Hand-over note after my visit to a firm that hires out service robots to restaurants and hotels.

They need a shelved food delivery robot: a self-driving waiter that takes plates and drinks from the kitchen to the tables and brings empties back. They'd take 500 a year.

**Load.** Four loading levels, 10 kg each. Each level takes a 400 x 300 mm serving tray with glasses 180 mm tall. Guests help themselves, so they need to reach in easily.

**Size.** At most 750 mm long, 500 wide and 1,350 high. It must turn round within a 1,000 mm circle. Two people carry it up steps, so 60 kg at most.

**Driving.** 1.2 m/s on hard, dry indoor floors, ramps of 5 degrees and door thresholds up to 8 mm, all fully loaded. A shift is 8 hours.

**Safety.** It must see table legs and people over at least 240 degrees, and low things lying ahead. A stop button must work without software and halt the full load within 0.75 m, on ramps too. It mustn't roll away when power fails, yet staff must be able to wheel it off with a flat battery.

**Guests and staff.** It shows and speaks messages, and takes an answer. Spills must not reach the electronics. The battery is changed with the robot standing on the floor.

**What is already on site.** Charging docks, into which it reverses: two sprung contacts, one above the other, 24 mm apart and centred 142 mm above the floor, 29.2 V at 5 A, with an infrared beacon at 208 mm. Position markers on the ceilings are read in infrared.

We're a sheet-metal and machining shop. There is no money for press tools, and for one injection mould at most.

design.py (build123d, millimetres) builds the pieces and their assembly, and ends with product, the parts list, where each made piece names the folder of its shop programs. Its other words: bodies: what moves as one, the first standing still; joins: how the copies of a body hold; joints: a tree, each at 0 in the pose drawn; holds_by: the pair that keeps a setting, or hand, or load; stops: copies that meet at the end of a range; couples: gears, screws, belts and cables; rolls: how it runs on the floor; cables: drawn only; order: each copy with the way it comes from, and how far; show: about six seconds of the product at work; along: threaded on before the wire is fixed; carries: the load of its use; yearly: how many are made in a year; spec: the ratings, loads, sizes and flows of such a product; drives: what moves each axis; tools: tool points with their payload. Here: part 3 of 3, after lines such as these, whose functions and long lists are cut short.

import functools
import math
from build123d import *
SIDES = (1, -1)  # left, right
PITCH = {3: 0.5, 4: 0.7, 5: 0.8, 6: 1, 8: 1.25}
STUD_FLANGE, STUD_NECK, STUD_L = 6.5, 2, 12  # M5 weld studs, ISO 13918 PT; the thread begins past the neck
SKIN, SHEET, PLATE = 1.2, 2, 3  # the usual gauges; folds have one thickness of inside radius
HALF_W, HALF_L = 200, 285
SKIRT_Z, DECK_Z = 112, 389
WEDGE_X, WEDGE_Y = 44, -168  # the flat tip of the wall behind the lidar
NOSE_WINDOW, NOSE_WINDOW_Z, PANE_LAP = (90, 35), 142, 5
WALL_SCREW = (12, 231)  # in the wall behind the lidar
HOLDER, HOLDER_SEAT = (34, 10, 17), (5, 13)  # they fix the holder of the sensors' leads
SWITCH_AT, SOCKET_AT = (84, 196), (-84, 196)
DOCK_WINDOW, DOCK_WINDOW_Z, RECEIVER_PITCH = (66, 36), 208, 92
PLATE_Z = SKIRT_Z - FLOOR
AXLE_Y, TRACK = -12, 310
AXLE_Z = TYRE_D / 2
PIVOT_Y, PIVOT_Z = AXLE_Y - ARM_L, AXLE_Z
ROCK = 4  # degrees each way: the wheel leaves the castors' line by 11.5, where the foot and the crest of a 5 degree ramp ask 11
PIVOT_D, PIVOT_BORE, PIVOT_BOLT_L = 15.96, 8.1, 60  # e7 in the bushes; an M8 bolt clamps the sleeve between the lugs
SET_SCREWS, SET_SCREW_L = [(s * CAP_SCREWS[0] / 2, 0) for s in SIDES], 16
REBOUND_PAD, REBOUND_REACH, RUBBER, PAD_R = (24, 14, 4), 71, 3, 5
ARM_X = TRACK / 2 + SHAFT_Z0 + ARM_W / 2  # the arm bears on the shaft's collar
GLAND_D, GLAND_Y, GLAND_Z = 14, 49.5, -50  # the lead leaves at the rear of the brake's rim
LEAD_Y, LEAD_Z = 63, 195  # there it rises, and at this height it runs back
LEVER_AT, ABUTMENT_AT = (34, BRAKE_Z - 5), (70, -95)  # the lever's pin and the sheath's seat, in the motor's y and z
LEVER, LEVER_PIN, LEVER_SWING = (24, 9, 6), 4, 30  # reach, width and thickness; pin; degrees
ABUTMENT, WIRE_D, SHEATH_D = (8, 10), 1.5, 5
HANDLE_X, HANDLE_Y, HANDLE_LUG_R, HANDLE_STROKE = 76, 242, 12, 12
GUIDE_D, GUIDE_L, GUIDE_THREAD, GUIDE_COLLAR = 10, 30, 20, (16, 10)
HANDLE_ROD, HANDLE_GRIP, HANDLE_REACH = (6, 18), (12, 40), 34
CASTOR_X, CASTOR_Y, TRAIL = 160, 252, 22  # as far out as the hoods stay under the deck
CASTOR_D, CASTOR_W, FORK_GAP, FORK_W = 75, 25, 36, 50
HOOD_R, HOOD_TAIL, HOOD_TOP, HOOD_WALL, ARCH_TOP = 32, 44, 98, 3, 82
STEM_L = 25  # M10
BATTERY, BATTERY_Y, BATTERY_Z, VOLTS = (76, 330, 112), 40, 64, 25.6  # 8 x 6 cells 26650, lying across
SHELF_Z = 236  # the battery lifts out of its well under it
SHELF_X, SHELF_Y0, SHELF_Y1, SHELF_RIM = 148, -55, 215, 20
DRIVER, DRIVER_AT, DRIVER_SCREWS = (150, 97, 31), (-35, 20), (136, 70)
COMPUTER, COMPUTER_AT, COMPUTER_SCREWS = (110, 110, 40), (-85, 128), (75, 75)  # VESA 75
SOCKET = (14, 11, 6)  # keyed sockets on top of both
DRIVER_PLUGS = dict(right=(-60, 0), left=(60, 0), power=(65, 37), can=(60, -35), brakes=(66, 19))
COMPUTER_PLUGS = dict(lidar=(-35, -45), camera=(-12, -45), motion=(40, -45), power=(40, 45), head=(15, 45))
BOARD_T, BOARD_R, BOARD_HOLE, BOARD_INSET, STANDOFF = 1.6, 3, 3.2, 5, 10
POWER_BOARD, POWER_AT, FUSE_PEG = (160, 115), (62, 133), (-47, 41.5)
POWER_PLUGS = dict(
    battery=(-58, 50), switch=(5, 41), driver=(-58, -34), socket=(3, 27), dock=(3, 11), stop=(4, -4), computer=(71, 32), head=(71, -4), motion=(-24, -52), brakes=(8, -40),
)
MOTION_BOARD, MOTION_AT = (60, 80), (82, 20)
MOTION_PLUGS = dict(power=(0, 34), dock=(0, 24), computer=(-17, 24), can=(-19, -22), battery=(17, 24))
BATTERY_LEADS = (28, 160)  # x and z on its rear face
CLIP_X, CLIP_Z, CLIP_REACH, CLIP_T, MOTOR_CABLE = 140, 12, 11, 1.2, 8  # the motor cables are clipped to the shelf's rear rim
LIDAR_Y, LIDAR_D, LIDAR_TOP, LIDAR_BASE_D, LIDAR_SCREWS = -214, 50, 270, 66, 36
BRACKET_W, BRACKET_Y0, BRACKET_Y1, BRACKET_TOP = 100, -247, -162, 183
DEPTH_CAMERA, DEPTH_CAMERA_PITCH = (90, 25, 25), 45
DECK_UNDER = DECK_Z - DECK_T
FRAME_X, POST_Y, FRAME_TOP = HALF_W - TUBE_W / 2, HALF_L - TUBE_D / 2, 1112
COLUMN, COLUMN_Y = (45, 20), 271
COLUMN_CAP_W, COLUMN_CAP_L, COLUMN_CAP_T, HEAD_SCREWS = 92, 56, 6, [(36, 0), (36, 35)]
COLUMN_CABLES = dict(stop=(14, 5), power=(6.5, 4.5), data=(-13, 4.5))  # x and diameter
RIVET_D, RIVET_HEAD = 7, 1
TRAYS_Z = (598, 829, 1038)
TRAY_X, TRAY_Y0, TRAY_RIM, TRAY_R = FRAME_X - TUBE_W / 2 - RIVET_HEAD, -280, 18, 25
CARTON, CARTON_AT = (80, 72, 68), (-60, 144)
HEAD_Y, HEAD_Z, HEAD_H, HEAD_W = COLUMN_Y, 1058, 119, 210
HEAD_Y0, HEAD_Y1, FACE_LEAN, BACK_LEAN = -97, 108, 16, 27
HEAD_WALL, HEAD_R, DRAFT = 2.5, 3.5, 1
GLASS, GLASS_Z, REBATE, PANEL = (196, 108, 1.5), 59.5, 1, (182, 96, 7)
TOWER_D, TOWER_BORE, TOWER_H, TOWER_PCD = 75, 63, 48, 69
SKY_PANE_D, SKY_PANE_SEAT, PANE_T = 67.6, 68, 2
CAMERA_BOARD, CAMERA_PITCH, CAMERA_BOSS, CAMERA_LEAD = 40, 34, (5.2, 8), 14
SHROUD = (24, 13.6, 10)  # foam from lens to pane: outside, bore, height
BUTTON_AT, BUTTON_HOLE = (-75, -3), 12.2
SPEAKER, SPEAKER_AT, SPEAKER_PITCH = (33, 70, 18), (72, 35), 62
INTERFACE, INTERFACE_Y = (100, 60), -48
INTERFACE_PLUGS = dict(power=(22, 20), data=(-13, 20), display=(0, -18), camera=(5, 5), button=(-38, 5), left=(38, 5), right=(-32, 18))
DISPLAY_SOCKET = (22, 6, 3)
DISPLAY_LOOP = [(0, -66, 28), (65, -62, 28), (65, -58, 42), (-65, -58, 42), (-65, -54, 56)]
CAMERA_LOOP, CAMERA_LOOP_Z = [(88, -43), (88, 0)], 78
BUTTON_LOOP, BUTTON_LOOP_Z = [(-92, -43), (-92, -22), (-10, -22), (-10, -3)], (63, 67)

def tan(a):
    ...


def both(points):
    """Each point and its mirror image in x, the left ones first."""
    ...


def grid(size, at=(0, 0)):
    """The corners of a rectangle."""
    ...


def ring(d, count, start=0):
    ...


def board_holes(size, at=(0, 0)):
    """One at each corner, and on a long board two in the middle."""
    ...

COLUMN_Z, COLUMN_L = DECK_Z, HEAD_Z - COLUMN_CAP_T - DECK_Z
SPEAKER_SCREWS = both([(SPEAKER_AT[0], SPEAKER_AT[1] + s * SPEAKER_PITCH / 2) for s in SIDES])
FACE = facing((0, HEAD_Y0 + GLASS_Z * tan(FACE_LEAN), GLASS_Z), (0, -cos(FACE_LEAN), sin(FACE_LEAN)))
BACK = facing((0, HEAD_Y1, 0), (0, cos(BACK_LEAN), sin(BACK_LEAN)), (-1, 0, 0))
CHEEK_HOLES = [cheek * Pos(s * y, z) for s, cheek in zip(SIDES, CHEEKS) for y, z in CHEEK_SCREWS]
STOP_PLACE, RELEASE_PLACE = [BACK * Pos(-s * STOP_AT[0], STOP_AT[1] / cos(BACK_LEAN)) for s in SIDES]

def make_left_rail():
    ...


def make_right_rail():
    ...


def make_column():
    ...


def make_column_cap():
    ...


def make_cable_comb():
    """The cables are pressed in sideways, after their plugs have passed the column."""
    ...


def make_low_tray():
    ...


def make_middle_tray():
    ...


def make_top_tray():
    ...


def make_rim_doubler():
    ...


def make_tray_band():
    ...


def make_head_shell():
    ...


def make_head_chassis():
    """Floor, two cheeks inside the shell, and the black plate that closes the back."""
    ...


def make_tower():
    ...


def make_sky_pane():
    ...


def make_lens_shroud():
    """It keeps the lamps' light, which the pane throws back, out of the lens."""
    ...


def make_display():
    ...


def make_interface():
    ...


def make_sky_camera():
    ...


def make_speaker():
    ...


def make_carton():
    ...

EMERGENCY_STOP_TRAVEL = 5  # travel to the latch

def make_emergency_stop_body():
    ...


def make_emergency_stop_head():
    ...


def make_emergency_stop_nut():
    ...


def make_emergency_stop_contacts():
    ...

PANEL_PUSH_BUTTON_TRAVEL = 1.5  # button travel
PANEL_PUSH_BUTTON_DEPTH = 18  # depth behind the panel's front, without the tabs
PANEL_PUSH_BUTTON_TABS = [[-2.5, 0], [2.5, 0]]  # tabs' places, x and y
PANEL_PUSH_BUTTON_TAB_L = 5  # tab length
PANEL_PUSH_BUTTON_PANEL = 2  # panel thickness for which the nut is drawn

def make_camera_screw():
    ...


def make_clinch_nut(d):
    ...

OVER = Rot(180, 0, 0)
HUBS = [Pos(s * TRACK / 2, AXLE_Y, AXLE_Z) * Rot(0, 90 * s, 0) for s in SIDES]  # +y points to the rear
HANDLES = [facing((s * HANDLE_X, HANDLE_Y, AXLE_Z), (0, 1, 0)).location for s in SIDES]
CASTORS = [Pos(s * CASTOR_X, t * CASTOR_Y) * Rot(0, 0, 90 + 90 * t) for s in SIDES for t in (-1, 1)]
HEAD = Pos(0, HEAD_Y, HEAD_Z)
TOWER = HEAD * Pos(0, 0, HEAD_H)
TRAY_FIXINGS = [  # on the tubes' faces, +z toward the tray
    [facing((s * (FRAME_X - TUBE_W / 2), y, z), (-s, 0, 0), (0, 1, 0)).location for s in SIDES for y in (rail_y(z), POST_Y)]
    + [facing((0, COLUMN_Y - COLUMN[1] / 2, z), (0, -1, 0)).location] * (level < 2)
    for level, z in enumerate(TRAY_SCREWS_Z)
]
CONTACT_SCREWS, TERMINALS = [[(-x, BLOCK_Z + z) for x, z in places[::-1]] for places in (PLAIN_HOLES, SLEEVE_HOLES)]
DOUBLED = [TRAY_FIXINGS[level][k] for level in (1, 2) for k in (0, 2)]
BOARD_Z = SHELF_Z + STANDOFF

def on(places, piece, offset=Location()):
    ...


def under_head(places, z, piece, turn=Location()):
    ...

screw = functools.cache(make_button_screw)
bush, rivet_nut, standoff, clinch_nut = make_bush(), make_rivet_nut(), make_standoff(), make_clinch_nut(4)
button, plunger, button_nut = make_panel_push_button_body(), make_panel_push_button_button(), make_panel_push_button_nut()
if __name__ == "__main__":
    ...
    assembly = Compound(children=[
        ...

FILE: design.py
        Pos(FRAME_X, 0, DECK_Z) * make_left_rail(),  # Left rail-1
        Pos(-FRAME_X, 0, DECK_Z) * make_right_rail(),  # Right rail-1
        Pos(0, COLUMN_Y, COLUMN_Z) * make_column(),  # Column-1
        Pos(0, COLUMN_Y, HEAD_Z - COLUMN_CAP_T) * make_column_cap(),  # Column cap-1
        *[Pos(0, COLUMN_Y, z) * make_cable_comb() for z in (DECK_UNDER - RUBBER, HEAD_Z + SHEET)],  # Cable comb
        *on(sum(TRAY_FIXINGS, []), rivet_nut),  # Rivet nut
        Pos(0, 0, TRAYS_Z[0]) * make_low_tray(),  # Low tray-1
        Pos(0, 0, TRAYS_Z[1]) * make_middle_tray(),  # Middle tray-1
        Pos(0, 0, TRAYS_Z[2]) * make_top_tray(),  # Top tray-1
        *on([Pos(0, TRAY_Y0, z) for z in TRAYS_Z], make_tray_band()),  # Tray band
        *on(DOUBLED, make_rim_doubler(), Pos(0, 0, RIVET_HEAD + SHEET)),  # Rim doubler
        *on(DOUBLED, screw(5, 20), Pos(0, 0, RIVET_HEAD + SHEET + PLATE)),  # Doubler screw
        *on([p for p in sum(TRAY_FIXINGS, []) if p not in DOUBLED], screw(5, 16), Pos(0, 0, RIVET_HEAD + SHEET)),  # Tray screw
        Pos(*CARTON_AT, TRAYS_Z[1] + SHEET) * make_carton(),  # Carton-1
        HEAD * make_head_chassis(),  # Head chassis-1
        *under_head(both(HEAD_SCREWS), SHEET, screw(5, 8)),  # Head screw
        *on([HEAD * p for p in CHEEK_HOLES], make_clinch_nut(3), Pos(0, 0, -HEAD_WALL - SHEET) * OVER),  # Cheek nut
        *under_head(board_holes(INTERFACE, (0, INTERFACE_Y)), 0, standoff),  # Head standoff
        HEAD * Pos(0, INTERFACE_Y, STANDOFF) * make_interface(),  # Interface computer-1
        *under_head(board_holes(INTERFACE, (0, INTERFACE_Y)), STANDOFF + BOARD_T, screw(3, 6)),  # Interface screw
        *under_head(both([SPEAKER_AT]), SHEET, make_speaker()),  # Speaker
        *under_head(SPEAKER_SCREWS, 0, screw(3, 6), OVER),  # Speaker screw
        HEAD * STOP_PLACE * make_emergency_stop_body(),  # Stop button-1
        HEAD * STOP_PLACE * make_emergency_stop_head(),  # Stop mushroom-1
        HEAD * STOP_PLACE * make_emergency_stop_nut(),  # Stop nut-1
        HEAD * STOP_PLACE * make_emergency_stop_contacts(),  # Stop contacts-1
        HEAD * make_head_shell(),  # Head shell-1
        *on([HEAD * p for p in CHEEK_HOLES], screw(3, 8)),  # Cheek screw
        HEAD * FACE.location * Pos(0, 0, -REBATE) * make_display(),  # Display-1
        TOWER * Pos(*BUTTON_AT) * button,  # Start button-1
        TOWER * Pos(*BUTTON_AT) * plunger,  # Start plunger-1
        TOWER * Pos(*BUTTON_AT, PANEL_PUSH_BUTTON_PANEL - HEAD_WALL) * button_nut,  # Button nut-1
        HEAD * RELEASE_PLACE * button,  # Release button-1
        HEAD * RELEASE_PLACE * plunger,  # Release plunger-1
        HEAD * RELEASE_PLACE * button_nut,  # Button nut-2
        TOWER * Pos(0, 0, CAMERA_BOSS[1]) * make_sky_camera(),  # Ceiling camera-1
        *under_head(grid((CAMERA_PITCH, CAMERA_PITCH)), HEAD_H + CAMERA_BOSS[1] + BOARD_T, make_camera_screw()),  # Camera screw
        TOWER * make_tower(),  # Tower-1
        *under_head(ring(TOWER_PCD, 3), HEAD_H - HEAD_WALL, screw(3, 8), OVER),  # Tower screw
        TOWER * Pos(0, 0, TOWER_H - PANE_T) * make_sky_pane(),  # Sky pane-1
        TOWER * Pos(0, 0, TOWER_H - PANE_T - SHROUD[2]) * make_lens_shroud(),  # Lens shroud-1
    ])


# ---------------------------------------------------------------- the product

WHITE, BLACK = "#f4f5f6 paint", "#2b2c2e paint"
S235, DC01, AL_SHEET, AL_BAR = "mild steel S235", "steel DC01", "aluminium 5052-H32", "aluminium 6061-T6"
MOTOR = "6.5 inch hub servo motor, tyre 165 x 52, 24 V 200 W, 4.5 N m at 9 A, 12 N m peak, 16384-count encoder, Hall sensors, thermistor, spring-applied brake 5 N m 24 V 10 W, 87 x 37, with release lever and its microswitch"
CONTROL = "control cable with T-handle, turn to lock, M10 guide, wire 1.5 in a 5 mm sheath"
CASTOR = "hooded swivel castor 75 x 25, polyurethane, stem M10 x 25, 60 kg"
STOP = "emergency stop button 22 mm, 30 mm head, twist release, 2 NC"
START = "panel push button 12 mm, momentary, raised, 2 A"
CHARGE = "GX aviation connector, 20 mm panel socket, 2 pins, 250 V, 10 A"
X, Y, Z = Vector(1, 0, 0), Vector(0, 1, 0), Vector(0, 0, 1)


def made(material, finish, *names):
    return {name: {"folder": name.lower().replace(" ", "_"), "material": material, "finish": finish} for name in names}


def standard(size, *names, finish="zinc steel"):
    return {name: {"bought": size, "finish": finish} for name in names}


def unit(name, finish, grams, material, **more):
    return {"bought": name, "finish": finish, "grams": grams, "material": material, **more}


def threads(d, places, z0, z1, male=False, pitch=None):
    return [{"male": male, "d": d, "pitch": pitch or PITCH[d], "from": [x, y, z0], "to": [x, y, z1]} for x, y in places]


def copies(name, *numbers):
    """Names of copies: one number gives 1 to that number, two give that span."""
    first, last = numbers if len(numbers) > 1 else (1, numbers[0])
    return [f"{name}-{k}" for k in range(first, last + 1)]


def share(name, count, k):
    """The copies of the k-th drive unit, which has count of them."""
    return copies(name, count * (k - 1) + 1, count * k)


def put(names, way=None, travel=30):
    step = {"put": [names] if isinstance(names, str) else names}
    return step if way is None else {**step, "from": list(way), "travel": travel}


def group(name, *steps):
    return {"group": name, "steps": list(steps)}


def joined(names, to, how):
    return [[name, to, how] for name in names]


def cable(d, finish, *corners, bodies=(), last="base"):
    """A cable along straights between corners, with bends of just over three diameters. bodies carry its first points, and last its end."""
    p, r = [Vector(*c) for c in corners], 3.1 * d
    ways = [(b - a).normalized() for a, b in zip(p, p[1:])]
    points = [(p[0], ways[0])]
    for corner, before, after in zip(p[1:], ways, ways[1:]):
        back = r * tan(before.get_angle(after) / 2)
        points += [(corner - before * back, before), (corner + after * back, after)]
    points.append((p[-1], ways[-1]))
    carriers = [*bodies, *["base"] * (len(points) - len(bodies) - 1), last]
    return {"d": d, "finish": finish, "through": [[body, list(q), list(way)] for body, (q, way) in zip(carriers, points)]}


def plug(place, plugs, z):
    return {name: (place[0] + x, place[1] + y, z) for name, (x, y) in plugs.items()}


def over(start, end, z):
    """Corners from one socket straight up to z, across, and down to another."""
    return start, (*start[:2], z), (*end[:2], z), end


def pair(start, end, z):
    """Two thin leads side by side, as far apart as the start button's tabs."""
    shifts = [Vector(*tab) for tab in PANEL_PUSH_BUTTON_TABS]
    return [cable(1.5, f"{colour} rubber", *over(tuple(shift + start), tuple(shift + end), z)) for colour, shift in zip(("red", "black"), shifts)]


def in_head(corners):
    return [tuple((HEAD * Pos(*corner)).position) for corner in corners]


def looped(start, loop, z, end):
    """Corners from a socket of the interface computer up to z, round a service loop, and up to a part on the hood."""
    first, rise, *rest = over(start, end, HEAD_Z + z)
    return first, rise, *in_head([(x, y, z) for x, y in loop]), *rest


def to_rear(start, z, y, aside, low, end):
    """Corners from a socket over the shelf's rear rim and round a hanging loop, which lets the rear panel be laid aside."""
    return *over(start, (end[0] + aside, y, low), z), (end[0], y, low), (end[0], y, end[2]), end


def from_battery(d, finish, side, y, z, end, *aside):
    """Back from the battery, perhaps aside, and up behind the shelf, so that the lead comes out with it."""
    x, height = side * BATTERY_LEADS[0], BATTERY_LEADS[1]
    *low, rise = [(along, y, height) for along in (x, *aside)]
    return cable(d, finish, (x, BATTERY_Y + BATTERY[1] / 2, height), *low, *over(rise, end, z))


def from_sensor(d, finish, start, side, z, end):
    """Back from a sensor, and up through the holder behind the slot's wall."""
    return cable(d, finish, start, *over((side * HOLDER_SEAT[0], WEDGE_Y + SKIN + HOLDER_SEAT[1], start[2]), end, z))


def release_lead(tab):
    """From the stop's contact block across the head to one tab of the release button."""
    x, y = tab
    corners = [STOP_PLACE * Pos(8 - x / 2, y, -47), STOP_PLACE * Pos(8 - x / 2, y, -58 - x), RELEASE_PLACE * Pos(x, y, -36 - x), RELEASE_PLACE * Pos(x, y, TAB_END)]
    return cable(1.5, "yellow rubber", *[tuple((HEAD * corner).position) for corner in corners])


def up_column(name, finish, start, z, height, *rest):
    x, d = COLUMN_CABLES[name]
    return cable(d, finish, start, (*start[:2], z), (x, COLUMN_Y, z), (x, COLUMN_Y, HEAD_Z + height), *rest)


def motor_cable(s, side):
    x = s * (TRACK / 2 + GLAND_Z)
    clip = (s * CLIP_X, SHELF_Y1 + CLIP_T + MOTOR_CABLE / 2, LEAD_Z)
    corners = [(x, AXLE_Y + GLAND_Y, AXLE_Z), (x, LEAD_Y, AXLE_Z), (x, LEAD_Y, LEAD_Z), *over(clip, driver[side], 311)]
    return cable(MOTOR_CABLE, "black rubber", *corners, bodies=[f"{side} arm"] * 3)


def brake_cable(k, side):
    """The wire from lever to handle, and its sheath, which sags between the two seats so that the arm can rock."""
    tip, seat = [(HUBS[k - 1] * Pos(0, *p)).position for p in ((LEVER_AT[0], LEVER_AT[1] - LEVER[0]), ABUTMENT_AT)]
    tail, rod = [(HANDLES[k - 1] * Pos(0, 0, -depth)).position for depth in (GUIDE_L, HANDLE_ROD[1])]
    run = [seat + Y * 35, (seat + tail) / 2 - Z * 12, tail - Y * 35]
    return [
        cable(WIRE_D, "stainless steel", tip, seat - Y * 2 * ABUTMENT[0], *run, rod, bodies=[f"{side} brake lever", *[f"{side} arm"] * 4], last=f"{side} brake handle"),
        cable(SHEATH_D, "black rubber", seat, *run, tail, bodies=[f"{side} arm"] * 3),
    ]


def drive_steps(k, side, out):
    """The arm goes up between its lugs, and the wheel into the arm, both from below."""
    one = lambda *names: [f"{name}-{k}" for name in names]
    return [
        group(
            f"arm {k}", put(one("Swing arm")), put(f"Pivot bush-{2 * k - 1}", out), put(f"Pivot bush-{2 * k}", -out), put(one("Pivot sleeve"), out, 50),
            put(f"{side.title()} castor bracket-1", out), put(share("Bracket screw", 2, k), out),
        ),
        put(f"@arm {k}", -Z, 60), put(one("Pivot bolt"), -out, 65), put(one("Pivot nut"), out, 20),
        put(one("Motor stator", "Motor rotor", "Tyre", "Brake lever"), -Z, 130), put(one("Clamp cap"), -Z),
        put(share("Clamp screw", 4, k), -Z, 40), put(share("Set screw", 2, k), -Z), put(share("Set screw nut", 2, k), -Z),
        put(one("Handle guide", "Brake handle"), Y, 40), put(one("Handle nut"), -Y),
    ]


def frame_steps(k, side, inward):
    return group(
        f"{side} frame", put(f"{side} rail-1"), put(f"Corner-{k}", Y), put(f"Rear post-{k}", -Z), put(f"Sill-{k}", -Z, 40), put(share("Sill stud", 4, k), -Z),
        put([name for first in (0, 5, 10) for name in copies("Rivet nut", first + 2 * k - 1, first + 2 * k)], inward),
    )


def tray_steps(level, name):
    """The head stands over the top tray's rear rim, which therefore has no screw into the column."""
    doublers = share("Rim doubler", 2, level) if level else []
    left, right, back = [
        (["Tray screw-1", "Tray screw-2"], ["Tray screw-3", "Tray screw-4"], ["Tray screw-5"]),
        (["Doubler screw-1", "Tray screw-6"], ["Doubler screw-2", "Tray screw-7"], ["Tray screw-8"]),
        (["Doubler screw-3", "Tray screw-9"], ["Doubler screw-4", "Tray screw-10"], []),
    ][level]
    return [
        group(name, put(f"{name}-1"), put(f"Tray band-{level + 1}", -Y, 50), *[put(doubler, Z) for doubler in doublers]), put(f"@{name}", -Y, 600),
        put(left, -X), put(right, X), *[{"put": [screw], "path": [[0, -30, 0], [0, 0, 30], [0, -550, 0]]} for screw in back],
    ]


TAB_END = -PANEL_PUSH_BUTTON_DEPTH - PANEL_PUSH_BUTTON_TAB_L
power, motion = plug(POWER_AT, POWER_PLUGS, BOARD_Z + BOARD_T), plug(MOTION_AT, MOTION_PLUGS, BOARD_Z + BOARD_T)
driver = plug(DRIVER_AT, DRIVER_PLUGS, SHELF_Z + SHEET + DRIVER[2] + SOCKET[2])
computer = plug(COMPUTER_AT, COMPUTER_PLUGS, SHELF_Z + SHEET + COMPUTER[2] + SOCKET[2])
interface = plug((0, HEAD_Y + INTERFACE_Y), INTERFACE_PLUGS, HEAD_Z + STANDOFF + BOARD_T + SOCKET[2])
stop_terminal = tuple((HEAD * STOP_PLACE * Pos(0, 0, -47)).position)
button_tabs = tuple((TOWER * Pos(*BUTTON_AT, TAB_END)).position)
display_socket = (HEAD * FACE.location * Pos(0, 0, -REBATE - PANEL[2] - DISPLAY_SOCKET[2])).position
DRIVES = [(1, 1, "left"), (2, -1, "right")]  # copy, side, name
CASTOR_NAMES = ["front left", "rear left", "front right", "rear right"]
CASTOR_BODIES = ["left arm", "base", "right arm", "base"]
TRAY_NAMES = ["Low tray", "Middle tray", "Top tray"]

product = {
    "name": "Open-frame shelf delivery robot",
    "yearly": 500,
    "pieces": {
        **made(S235, BLACK, "Bottom plate", "Cross rib", "Side rib", "Pivot lug", "Handle lug", "Dock stop", "Left castor bracket", "Right castor bracket"),
        **made(S235, BLACK, "Drive housing", "Battery tray", "Battery keeper", "Sensor bracket", "Sensor hatch"),
        **made(DC01, WHITE, "Left panel", "Right panel", "Brow", "Slot wall", "Nose top", "Nose front", "Rear panel"),

        **made(S235, WHITE, "Deck", "Sill", "Rear post", "Corner", "Left rail", "Right rail", "Column", "Column cap"),
        **made(AL_SHEET, WHITE, *TRAY_NAMES, "Tray band", "Rim doubler"),
        **made(AL_SHEET, "aluminium", "Shelf"),
        **made(AL_SHEET, BLACK, "Head chassis"),
        **made(AL_BAR, "aluminium", "Pillar", "Clamp cap"),
        **made(AL_BAR, "#2b2c2e anodised", "Swing arm"),
        **made(AL_BAR, WHITE, "Tower"),
        **made("hardened shaft steel", "bright steel", "Pivot sleeve"),
        **made("acetal (POM)", "black plastic", "Contact block"),
        **made("rubber NR", "black rubber", "Rebound pad", "Cable comb"),
        **made("foam", "dark grey foam", "Battery pad", "Lens shroud"),
        **made("brass C260", "nickel", "Dock contact"),
        **made("acrylic", "black plastic", "Nose pane", "Dock pane"),  # the grade that passes infrared
        **made("acrylic", "clear", "Sky pane"),
        **made("ABS", "#f4f5f6 plastic", "Head shell"),
        **made("FR4", "green", "Power board", "Motion board"),
        "Motor stator": unit(MOTOR, "blackened steel", 2450, "steel and copper"),  # 900 of it the brake
        "Motor rotor": unit(MOTOR, BLACK, 1150, "aluminium, steel and magnets"),
        "Tyre": unit(MOTOR, "#2e2e2e rubber", 440, "rubber"),
        "Brake lever": unit(MOTOR, "zinc steel", 12, "steel"),
        "Handle guide": unit(CONTROL, "zinc steel", 35, "steel", threads=threads(GUIDE_D, [(0, 0)], 0, -GUIDE_THREAD, True, 1.5)),
        "Brake handle": unit(CONTROL, "black plastic", 18, "PA6 on steel"),
        "Pivot bush": unit("flanged sintered bush 16 x 22 x 16, flange 28 x 3", "bronze", 24, "sintered bronze SINT-A50, oil-soaked"),
        "Castor stem": unit(CASTOR, "blackened steel", 90, "steel", threads=threads(10, [(0, 0)], PLATE_Z, PLATE_Z + STEM_L, True, 1.5)),
        "Castor hood": unit(CASTOR, "#202022 plastic", 150, "PA6-GF30"),
        "Castor wheel": unit(CASTOR, "#303032 rubber", 100, "polyurethane on nylon"),
        "Battery": unit("LiFePO4 battery pack 25.6 V 20 Ah, 50 A, with protection board, thermistor and CAN fuel gauge", "#2a62b0 plastic", 4400, "lithium cells"),
        "Servo driver": unit("two-channel hub servo driver 24 V, 15 A rated and 30 A peak a channel, CAN", "black paint", 450, "aluminium", threads=threads(4, grid(DRIVER_SCREWS), 0, 8)),
        "Navigation computer": unit("fanless navigation computer 12 V 15 W", "dark grey paint", 520, "aluminium", threads=threads(4, grid(COMPUTER_SCREWS), 0, 8)),
        "Lidar": unit("planar lidar sensor, 270 degrees, 25 m, 12 V 3 W", "#161618 plastic", 170, "PC", threads=threads(3, grid((LIDAR_SCREWS, LIDAR_SCREWS)), 0, 6)),
        "Depth camera": unit("USB depth camera 90 x 25 x 25, 5 V 2 W", "dark grey paint", 75, "aluminium", threads=threads(3, both([(DEPTH_CAMERA_PITCH / 2, 0)]), 0, 6)),
        "Dock receiver": unit("infrared docking receiver module, 5 V 0.1 W", "green plastic", 10, "FR4"),
        "Display": unit("8 inch touch display 182 x 96 with cover glass 196 x 108, 12 V 4 W", "#c9f4f4 plastic", 260, "glass"),
        "Interface computer": unit("Android interface board with Wi-Fi and amplifier, 12 V 6 W", "green plastic", 70, "FR4"),
        "Ceiling camera": unit("USB infrared camera module 40 x 40 with M12 lens and lamps, 5 V 1.5 W", "black plastic", 25, "FR4"),
        "Speaker": unit("boxed loudspeaker 70 x 33, 4 ohm, 5 W", "black plastic", 45, "ABS", threads=threads(3, [(0, s * SPEAKER_PITCH / 2) for s in SIDES], 0, 6)),
        "Stop button": unit(STOP, "black plastic", 14, "pa6", threads=threads(22, [(0, 0)], -13, -0.5, True, 1.5)),
        "Stop mushroom": unit(STOP, "red plastic", 9, "pa6"),
        "Stop nut": unit(STOP, "grey plastic", 4, "pa6", threads=threads(22, [(0, 0)], -8, -2, pitch=1.5)),
        "Stop contacts": unit(STOP, "grey plastic", 28, "pa6"),
        "Start button": unit(START, "stainless steel", 5, "stainless steel 304", threads=threads(12, [(0, 0)], 0, -12, True, 0.75)),
        "Start plunger": unit(START, "stainless steel", 0.8, "stainless steel 304"),
        "Release button": unit(START, "stainless steel", 5, "stainless steel 304", threads=threads(12, [(0, 0)], 0, -12, True, 0.75)),
        "Release plunger": unit(START, "stainless steel", 0.8, "stainless steel 304"),
        "Button nut": unit(START, "nickel", 1.1, "nickel brass", threads=threads(12, [(0, 0)], -2, -5, pitch=0.75)),
        "Main switch": unit("round rocker switch, hole 23, on-off, 20 A 30 V DC", "red plastic", 9, "PA6"),
        "Charge socket": unit(CHARGE, "nickel", 14.9, "zinc alloy, nickel plated", threads=threads(20, [(0, 0)], 0, 13, True, 1)),
        "Socket insert": unit(CHARGE, "black plastic", 2.4, "phenolic"),
        "Socket pins": unit(CHARGE, "brass", 1.5, "brass, silver plated"),
        "Socket nut": unit(CHARGE, "nickel", 2.4, "brass, nickel plated", threads=threads(20, [(0, 0)], 2, 4, pitch=1)),
        "Ring terminal": unit("bare ring terminal 2.5 mm2, M4", "tin", 1.2, "copper, tinned"),
        "Cable clip": unit("nylon P-clip 8 mm, 10 wide, M4, black", "black plastic", 0.7, "PA6"),
        "Lead holder": unit("nylon twin holder for 5 mm leads, two M3 inserts", "black plastic", 6, "PA6", threads=threads(3, both([(WALL_SCREW[0], 0)]), 0, 8)),
        "Terminal sleeve": unit("brass spacer 6 x 4.2 x 8, tinned", "tin", 1, "brass"),
        **dict.fromkeys(
            ("Deck stud", "Sill stud"),
            unit(f"weld stud M5 x {STUD_L}, ISO 13918 PT, steel 4.8, copper plated", "copper plated steel", 1.7, S235, threads=threads(5, [(0, 0)], STUD_NECK, STUD_L, True)),
        ),
        "Deck washer": unit("thick washer DIN 7349, 5.3 x 15 x 2, zinc plated", "zinc steel", 2.4, "steel"),
        # Drawn as bought, without the bulge that setting raises behind the tube's wall
        "Rivet nut": unit("blind rivet nut M5, flat head, sheet 0.5-3, steel", "zinc steel", 2, "zinc steel", threads=threads(5, [(0, 0)], -6.5, -12)),
        "Carton": unit("medicine carton 80 x 72 x 68", "white paint", 60, "card", prop=True),
        # Every machine screw has a locking patch on its thread, which isn't drawn
        **standard("ISO7380 M3x6", "Lidar screw", "Depth camera screw", "Board screw", "Receiver screw", "Interface screw", "Speaker screw"),
        **standard("ISO7380 M3x8", "Cheek screw", "Tower screw", "Wall screw", finish=WHITE),
        **standard("ISO7380 M5x8", "Deck screw", finish=WHITE),
        **standard("ISO7380 M4x6", "Panel screw"),
        **standard("ISO7380 M4x8", "Unit screw", "Shell screw", "Clip screw"),
        **standard("ISO7380 M4x10", "Block screw"),
        **standard("ISO7380 M4x12", "Contact screw"),
        **standard("ISO7380 M4x14", "Terminal screw"),
        **standard("ISO7380 M5x8", "Head screw"),
        **standard("ISO7380 M5x12", "Pillar screw"),
        **standard("ISO7380 M5x16", "Tray screw", finish="stainless steel"),
        **standard("ISO7380 M5x20", "Doubler screw", finish="stainless steel"),
        **standard("ISO7380 M6x10", "Housing screw", "Well screw", "Hatch screw", finish="blackened steel"),
        **standard("ISO7380 M6x12", "Keeper screw", finish="blackened steel"),
        **standard(f"ISO4017 M8x{PIVOT_BOLT_L}", "Pivot bolt"),
        **standard("ISO7040 M8", "Pivot nut"),
        **standard("ISO4762 M8x25", "Bracket screw", finish="blackened steel"),
        **standard("ISO4035 M10", "Handle nut"),
        **standard("ISO4762 M6x25", "Clamp screw"),
        **standard(f"ISO4026 M6x{SET_SCREW_L}", "Set screw", finish="blackened steel"),
        **standard("ISO4035 M6", "Set screw nut"),
        **standard("TAPPING 2.2x6.5", "Camera screw"),
        **standard("ISO7040 M10", "Castor nut"),
        **standard("ISO7040 M5", "Deck nut"),
        "Sill nut": unit("serrated flange nut M5, class 8, zinc plated, DIN 6923", "zinc steel", 2.1, "steel, class 8", threads=threads(5, [(0, 0)], 0, 5)),
        **standard("CLINCH M6", "Plate nut"),
        **standard("CLINCH M5", "Ledge nut"),
        **standard("CLINCH M4", "Shell nut", "Panel nut", "Clip nut"),
        **standard("CLINCH M3", "Cheek nut"),
        **standard("STANDOFF M3x10", "Shelf standoff", "Receiver standoff", "Head standoff"),
    },
    "bodies": {
        "base": ["Bottom plate-1"],
        **{
            f"{side} arm": [f"{name}-{k}" for name in ("Swing arm", "Clamp cap", "Motor stator")]
            + share("Pivot bush", 2, k) + share("Clamp screw", 4, k) + share("Set screw", 2, k) + share("Set screw nut", 2, k)
            + [f"{side.title()} castor bracket-1", *share("Bracket screw", 2, k), f"Castor stem-{2 * k - 1}", f"Castor nut-{2 * k - 1}"]
            for k, _, side in DRIVES
        },
        **{f"{side} brake {part}": [f"Brake {part}-{k}"] for k, _, side in DRIVES for part in ("lever", "handle")},
        **{f"{side} wheel": [f"Motor rotor-{k}", f"Tyre-{k}"] for k, _, side in DRIVES},
        **{f"{name} fork": [f"Castor hood-{k}"] for k, name in enumerate(CASTOR_NAMES, 1)},
        **{f"{name} roller": [f"Castor wheel-{k}"] for k, name in enumerate(CASTOR_NAMES, 1)},
        "stop": ["Stop mushroom-1"],
        "start": ["Start plunger-1"],
        "release": ["Release plunger-1"],
    },
    "joins": [
        # Seams are TIG welded, and ground flush where they show; studs are shot on by capacitor discharge.
        *[[panel, other, "weld"] for panel in ("Left panel-1", "Right panel-1") for other in ("Brow-1", "Nose top-1", "Nose front-1")],
        ["Nose top-1", "Nose front-1", "weld"], ["Slot wall-1", "Nose top-1", "weld"], ["Slot wall-1", "Brow-1", "weld"],
        *[[a, b, "weld"] for k, rail_name in ((1, "Left rail-1"), (2, "Right rail-1")) for a in (rail_name, f"Rear post-{k}") for b in (f"Corner-{k}", f"Sill-{k}")],
        ["Column-1", "Deck-1", "weld"], ["Column cap-1", "Column-1", "weld"], ["Sensor bracket-1", "Sensor hatch-1", "weld"],
        *[[f"Tray band-{k}", f"{name}-1", "weld"] for k, name in enumerate(TRAY_NAMES, 1)],
        *joined(copies("Pivot lug", 4) + copies("Handle lug", 2) + copies("Dock stop", 2), "Bottom plate-1", "weld"),
        *joined(["Cross rib-1", *copies("Side rib", 2)], "Bottom plate-1", "weld"),  # stitched, clear of the nuts
        *joined(copies("Side rib", 2), "Cross rib-1", "weld"),
        *[join for k in (1, 2) for join in joined(share("Pivot bush", 2, k), f"Swing arm-{k}", "press")],
        *joined(copies("Rebound pad", 4), "Bottom plate-1", "glue"), ["Battery pad-1", "Battery-1", "glue"],
        ["Cable comb-1", "Deck-1", "glue"], ["Cable comb-2", "Head chassis-1", "glue"], ["Lens shroud-1", "Sky pane-1", "glue"],
        *[join for level in (1, 2) for join in joined(share("Rim doubler", 2, level), f"{TRAY_NAMES[level]}-1", "glue")],  # structural acrylic
        ["Nose pane-1", "Nose front-1", "glue"], ["Dock pane-1", "Rear panel-1", "glue"], ["Sky pane-1", "Tower-1", "glue"], ["Display-1", "Head shell-1", "glue"],
        *joined(copies("Shell nut", 3) + copies("Panel nut", 3) + ["Ledge nut-1"], "Left panel-1", "press"),
        *joined(copies("Shell nut", 4, 6) + copies("Panel nut", 4, 6) + ["Ledge nut-2"], "Right panel-1", "press"),
        *joined(copies("Plate nut", 18), "Bottom plate-1", "press"),
        *joined(copies("Shelf standoff", 10) + copies("Clip nut", 2), "Shelf-1", "press"),
        *joined(copies("Receiver standoff", 2), "Rear panel-1", "press"),
        *joined(copies("Deck stud", 6), "Deck-1", "weld"),
        *[join for k in (1, 2) for join in joined(share("Sill stud", 4, k), f"Sill-{k}", "weld")],
        *joined(copies("Cheek nut", 4) + copies("Head standoff", 4), "Head chassis-1", "press"),
        *[[name, ("Left rail-1", "Rear post-1", "Right rail-1", "Rear post-2", "Column-1")[k % 5], "crimp"] for k, name in enumerate(copies("Rivet nut", 14))],
        ["Main switch-1", "Rear panel-1", "snap"], ["Carton-1", "Middle tray-1", "rests"],
    ],
    "joints": [
        *[  # the floor sets each arm's angle; it leaves 0 only on a sill or a ramp
            joint for k, s, side in DRIVES for joint in (
                {"name": f"{side} suspension", "type": "hinge", "on": "base", "moves": f"{side} arm", "at": [s * ARM_X, PIVOT_Y, PIVOT_Z], "axis": [1, 0, 0], "range": [-ROCK, ROCK]},
                {"name": f"{side} drive", "type": "hinge", "on": f"{side} arm", "moves": f"{side} wheel", "at": [s * TRACK / 2, AXLE_Y, AXLE_Z], "axis": [1, 0, 0]},
                {
                    "name": f"{side} brake lever", "type": "hinge", "on": f"{side} arm", "moves": f"{side} brake lever",
                    "at": list((HUBS[k - 1] * Pos(0, *LEVER_AT)).position), "axis": [0, 0, -s], "range": [0, LEVER_SWING],
                },
                {
                    "name": f"{side} brake handle", "type": "slide", "on": "base", "moves": f"{side} brake handle",
                    "at": [s * HANDLE_X, HANDLE_Y, AXLE_Z], "axis": [0, 1, 0], "range": [0, HANDLE_STROKE], "holds_by": [f"Brake handle-{k}", f"Handle guide-{k}"],
                },
            )
        ],
        *[
            joint for name, body, place in zip(CASTOR_NAMES, CASTOR_BODIES, CASTORS) for joint in (
                {"name": f"{name} swivel", "type": "hinge", "on": body, "moves": f"{name} fork", "at": list((place * Pos(0, 0, HOOD_TOP)).position), "axis": [0, 0, 1]},
                {"name": f"{name} castor", "type": "hinge", "on": f"{name} fork", "moves": f"{name} roller", "at": list((place * Pos(0, TRAIL, CASTOR_D / 2)).position), "axis": [1, 0, 0]},
            )
        ],
        {"name": "stop", "type": "slide", "on": "base", "moves": "stop", "at": list((HEAD * STOP_PLACE).position), "axis": list(-BACK.z_dir), "range": [0, EMERGENCY_STOP_TRAVEL]},
        {"name": "start", "type": "slide", "on": "base", "moves": "start", "at": list((TOWER * Pos(*BUTTON_AT)).position), "axis": [0, 0, -1], "range": [0, PANEL_PUSH_BUTTON_TRAVEL]},
        {"name": "release", "type": "slide", "on": "base", "moves": "release", "at": list((HEAD * RELEASE_PLACE).position), "axis": list(-BACK.z_dir), "range": [0, PANEL_PUSH_BUTTON_TRAVEL]},
    ],
    "stops": [
        {"joint": f"{side} suspension", "at": way * ROCK, "between": [f"Swing arm-{k}", pad]}
        for k, _, side in DRIVES for way, pad in zip(SIDES, share("Rebound pad", 2, k))
    ],
    # With no power at all, each handle is pulled by 12 and locked by a quarter turn: its brake stays open, and the robot is wheeled away.
    "couples": [{"follows": f"{side} brake lever", "drive": f"{side} brake handle", "ratio": LEVER_SWING / HANDLE_STROKE, "cable": True} for _, _, side in DRIVES],
    # The body stands on the two pivots and the rear castors, with no spring under it, and each arm shares its load between tyre and front castor.
    "rolls": {
        "along": [0, -1, 0],
        "wheels": [[f"{side} drive", f"Tyre-{k}"] for k, _, side in DRIVES] + [[f"{name} castor", f"Castor wheel-{k}"] for k, name in enumerate(CASTOR_NAMES, 1)],
    },
    # Direct drive: 1.2 m/s on a 165 tyre is 833 degrees a second.
    "drives": [{"joint": f"{side} drive", "by": [f"Motor stator-{k}", f"Motor rotor-{k}"], "rated": 4.5, "peak": 12, "speed": 833, "brake": True} for k, _, side in DRIVES],
    "tools": [{"on": name, "at": [0, 0, z], "payload_kg": 10} for name, z in [("Deck-1", DECK_Z), *[(f"{n}-1", z + SHEET) for n, z in zip(TRAY_NAMES, TRAYS_Z)]]],
    "carries": [{"on": [f"{name}-1"], "newtons": 100} for name in ["Deck", *TRAY_NAMES]],
    # Each cable is drawn as one sheath with all its cores, and without its keyed plug or the link between the two stop contacts
    # Rails, from a 25.6 V 50 A battery
    #   drives, 30 A fuse: relays K1 and K2 (30 A, in series), servo driver; leads of 4 mm2. 7.5 A at rated torque and top speed.
    #     At peak torque each motor takes 24 A in its phases and 347 W (174 at the shaft, 173 in 0.3 ohm): 29 A for both from the battery, 33 when it is nearly flat
    #   control, 7 A fuse, main switch: 3.2 A for the three converters, the relay coils and the brakes; the drives' current doesn't pass the switch
    #   12 V, 1.7 A of 3: converter U1; navigation computer 15 W, lidar 3, depth camera 2
    #   12 V, 2 A of 3: converter U2; interface computer 6 W, display 4, ceiling camera 1.5, two loudspeakers at full volume 12
    #   5 V, 0.2 A of 3: converter U3; motion board with the docking receiver
    #   stop loop, 2 A fuse: two relay coils and two brakes, 1 A
    #   29.2 V, 5 A in, 10 A fuse: charging socket or dock contacts, each through a diode, ahead of the main switch
    # Loads and inputs
    #   each hub motor: one channel of the servo driver, one lead from the gland on its brake (3 x 1.5 mm2, encoder, Hall sensors, thermistor, brake, lever switch)
    #   brakes: their pairs leave the motors' plugs for the power board, where Q3 feeds them from the first stop contact
    #   servo driver and the battery's fuel gauge: CAN from the motion board, which has the inertial sensor and a serial link to the navigation computer
    #   stop button: one contact feeds K1 and the brakes, the other K2, so that it cuts the drives and sets the brakes without software; the computers stay on
    #   restart: the motion board reads both contacts and the voltage behind each relay and on the brakes. It keeps the relays off after a stop until the
    #     start button is pressed, and for good if one has welded; then it closes K1, which charges the driver through 22 ohm, then K2, and opens the brakes last
    #   release button, beside the stop: opens the brakes while it is held, so that the stopped robot can be pushed
    #   lever switches: their pairs run with the brakes', in series with K2's stop contact, so that the drives stay off while a brake is held open by hand
    #   charging: the motion board takes over 20 V on an inlet as a charger, and keeps the drives off while one is in the socket.
    #     1 kilohm bleeds each inlet, so that what its diode leaks reads 1 V a mA: 3 V at 65 C and 14 V at 90 C at the worst
    #   display, ceiling camera, start button, loudspeakers: interface computer, linked to the navigation computer up the column
    "cables": [
        from_battery(8, "red rubber", -1, 240, 322, power["battery"]),
        from_battery(3, "grey rubber", 1, 222, 298, motion["battery"], 100),
        cable(4.5, "red rubber", *to_rear(power["switch"], 275, 232, 32, 135, (SWITCH_AT[0], HALF_L - 25, SWITCH_AT[1]))),
        cable(7.5, "red rubber", *over(power["driver"], driver["power"], 322)),
        cable(5, "orange rubber", *to_rear(power["socket"], 334, 240, -34, 135, (SOCKET_AT[0], HALF_L - 14.5, SOCKET_AT[1]))),
        *[
            cable(3, colour, *over((power["dock"][0] + shift, *power["dock"][1:]), (-0.6 * x, 240, z), 345 - shift), (-0.6 * x, HALF_L - 2.1, z), (0.5 * x, HALF_L - 2.1, z))
            for (x, z), colour, shift in zip(TERMINALS, ("red rubber", "black rubber"), (2.5, -2.5))
        ],
        up_column("stop", "yellow rubber", power["stop"], 364, 35, tuple(Vector(stop_terminal) - BACK.z_dir * 20), stop_terminal),
        *[release_lead(tab) for tab in PANEL_PUSH_BUTTON_TABS],
        cable(5, "yellow rubber", *over(power["brakes"], driver["brakes"], 296)),
        cable(4.5, "black rubber", *over(power["computer"], computer["power"], 352)),
        up_column("power", "black rubber", power["head"], 358, 50, (*interface["power"][:2], HEAD_Z + 50), interface["power"]),
        up_column("data", "blue rubber", computer["head"], 345, 50, (*interface["data"][:2], HEAD_Z + 50), interface["data"]),
        cable(5, "black rubber", *over(power["motion"], motion["power"], 272)),
        cable(4, "grey rubber", *over(motion["can"], driver["can"], 295)),
        cable(4, "grey rubber", *over(motion["computer"], computer["motion"], 334)),
        cable(3, "grey rubber", *to_rear(motion["dock"], 373, 253, 45, 175, (0, HALF_L - STANDOFF - 8, DOCK_WINDOW_Z))),
        *[motor_cable(s, side) for _, s, side in DRIVES],
        *[part for k, _, side in DRIVES for part in brake_cable(k, side)],
        from_sensor(5, "blue rubber", (0, LIDAR_Y + LIDAR_BASE_D / 2, 200), -1, 335, computer["lidar"]),
        from_sensor(4.5, "black rubber", (0, BRACKET_Y0, NOSE_WINDOW_Z), 1, 345, computer["camera"]),
        cable(2, "white rubber", interface["display"], *in_head(DISPLAY_LOOP), display_socket - FACE.z_dir * 15, display_socket),
        cable(3.5, "black rubber", *looped(interface["camera"], CAMERA_LOOP, CAMERA_LOOP_Z, (0, HEAD_Y, HEAD_Z + HEAD_H + CAMERA_BOSS[1]))),
        *[
            cable(1.5, f"{colour} rubber", *looped(tuple(Vector(*tab) + interface["button"]), BUTTON_LOOP, z, tuple(Vector(*tab) + button_tabs)))
            for colour, tab, z in zip(("red", "black"), PANEL_PUSH_BUTTON_TABS, BUTTON_LOOP_Z)
        ],
        *[lead for _, s, side in DRIVES for lead in pair(interface[side], (s * SPEAKER_AT[0], HEAD_Y + 8, HEAD_Z + SHEET + SPEAKER[2]), HEAD_Z + 32)],
    ],
    # With the robot on its wheels, the battery lifts out of its well and slides out through the rear opening, as does the shelf with its boards.
    # Sensors and wheels come out from below. The hood lifts 170 off the head with its leads plugged in, and they are pulled there.
    "order": [
        put("Bottom plate-1"), put(copies("Pivot lug", 4) + copies("Handle lug", 2), -Z), put(copies("Side rib", 2) + copies("Dock stop", 2), Z), put("Cross rib-1", Z),
        put(copies("Plate nut", 16), Z), put(copies("Plate nut", 17, 18), -Z), put(copies("Rebound pad", 4), -Z),
        put(copies("Pillar", 4), Z), put(copies("Pillar screw", 4), -Z), *drive_steps(1, "left", X), *drive_steps(2, "right", -X),
        put(copies("Drive housing", 2), -Z, 120), put(copies("Housing screw", 8), -Z, 80), put("Battery tray-1", -Z), put(copies("Well screw", 4), -Z),
        *[put([f"Castor {part}-{k}" for part in ("stem", "hood", "wheel")], -Z, 35) for k in range(1, 5)], put(copies("Castor nut", 4), Z),
        group(
            "electronics", put("Shelf-1"), put(copies("Shelf standoff", 10), -Z), put(copies("Clip nut", 2), -Y, 10),
            put(["Servo driver-1", "Navigation computer-1"], Z), put(copies("Unit screw", 8), -Z),
            put(["Power board-1", "Motion board-1"], Z), put(copies("Board screw", 10), Z),
        ),
        put("@electronics", Z), put(copies("Pillar screw", 5, 8), Z), put(copies("Cable clip", 2), Y), put(copies("Clip screw", 2), Y),
        *[
            group(f"{side} side", put(f"{side.title()} panel-1"), put(share("Shell nut", 3, k), Z), put(share("Panel nut", 3, k), -Y), put(f"Ledge nut-{k}", -Z))
            for k, _, side in DRIVES
        ],
        frame_steps(1, "Left", -X), frame_steps(2, "Right", X),
        group(
            "rack", put("Deck-1"), put(copies("Deck stud", 6), -Z), put("Column-1", Z), put("Column cap-1", Z), put(["Rivet nut-5", "Rivet nut-10"], -Y),
            put(["@Left frame"], Z), put(["@Right frame"], Z), put(copies("Sill nut", 8), -Z), put("Cable comb-1", -Z),
        ),
        group(
            "body", put("Nose top-1"), put("Slot wall-1", Z), put("Brow-1", Z), put("Nose front-1", -Y),
            put("@left side", X, 110), put("@right side", -X, 110), put("Nose pane-1", Y), put("Lead holder-1", Y), put(copies("Wall screw", 2), -Y, 130),
            put("@rack", Z), put(copies("Deck washer", 6), -Z), put(copies("Deck nut", 6), -Z), put(copies("Deck screw", 2), Z),
        ),
        put("@body", Z, 260), put(copies("Shell screw", 6), -Z),
        group(
            "sensors", put("Sensor hatch-1"), put("Sensor bracket-1", Z), put("Lidar-1", Z), put(copies("Lidar screw", 4), -Z, 90),
            put("Depth camera-1", -Y), put(copies("Depth camera screw", 2), Y, 90),
        ),
        put("@sensors", -Z, 180), put(copies("Hatch screw", 4), -Z),
        group("pack", put("Battery-1"), put("Battery pad-1", Z)), {"put": ["@pack"], "path": [[0, 0, 53], [0, 430, 0]]},
        {"put": ["Battery keeper-1"], "path": [[0, 0, 10], [0, 180, 0]]}, put(copies("Keeper screw", 2), Z),
        group(
            "head", put("Head chassis-1"), put(copies("Cheek nut", 2), -X, 10), put(copies("Cheek nut", 3, 4), X, 10), put(copies("Head standoff", 4), -Z),
            put(["Stop button-1", "Stop mushroom-1"], BACK.z_dir), put("Stop nut-1", -BACK.z_dir), put("Stop contacts-1", -BACK.z_dir, 12),
            put(["Release button-1", "Release plunger-1"], BACK.z_dir), put("Button nut-2", -BACK.z_dir),
            put("Interface computer-1", Z), put(copies("Interface screw", 4), Z), put(copies("Speaker", 2), Z, 10), put(copies("Speaker screw", 4), -Z),
        ),
        put("@head", Z), put(copies("Head screw", 4), Z), put("Cable comb-2", Z),
        group("sky", put("Sky pane-1"), put("Lens shroud-1", -Z)),
        group(
            "hood", put("Head shell-1"), put("Display-1", FACE.z_dir), put(["Start button-1", "Start plunger-1"], Z), put("Button nut-1", -Z),
            put("Ceiling camera-1", Z), put(copies("Camera screw", 4), Z), put("Tower-1", Z, 50), put(copies("Tower screw", 3), -Z), put("@sky", Z),
        ),
        put("@hood", (0, -0.6, 0.8), 170), put(copies("Cheek screw", 2), X), put(copies("Cheek screw", 3, 4), -X),
        *[step for level, name in enumerate(TRAY_NAMES) for step in tray_steps(level, name)],
        group(
            "back", put("Rear panel-1"), put(copies("Receiver standoff", 2), Y), put("Dock pane-1", -Y), put("Dock receiver-1", -Y), put(copies("Receiver screw", 2), -Y),
            put("Contact block-1", Y), put(copies("Block screw", 2), -Y), put(copies("Dock contact", 2), Y), put(copies("Terminal sleeve", 2), -Y),
            put(copies("Ring terminal", 2), -Y), put(copies("Contact screw", 2) + copies("Terminal screw", 2), -Y),
            put("Main switch-1", Y), put(["Charge socket-1", "Socket insert-1", "Socket pins-1"], -Y), put("Socket nut-1", Y),
        ),
        {"put": ["@back"], "path": [[0, 0, -13], [0, 40, 0]]}, put(copies("Panel screw", 6), Y), put("Carton-1", Z),
    ],
    "show": [
        {"move": {"start": PANEL_PUSH_BUTTON_TRAVEL}, "seconds": 0.2},
        {"move": {"start": 0, "roll": 60, "rear left swivel": 180, "rear right swivel": 180}, "seconds": 0.7},
        {"move": {"roll": 700}, "seconds": 1.8},
        {"light": True, "seconds": 0.8},
        {"move": {"roll": 640, "front left swivel": 180, "front right swivel": 180, "rear left swivel": 0, "rear right swivel": 0}, "seconds": 0.7},
        {"move": {"roll": 0}, "seconds": 1.8},
    ],
    "spec": {"size": [HEAD_Y + HEAD_Y1 + HALF_L, 2 * HALF_W, HEAD_Z + HEAD_H + TOWER_H], "grams": 50000, "volts": VOLTS, "watts": 60, "run_hours": 8},
}
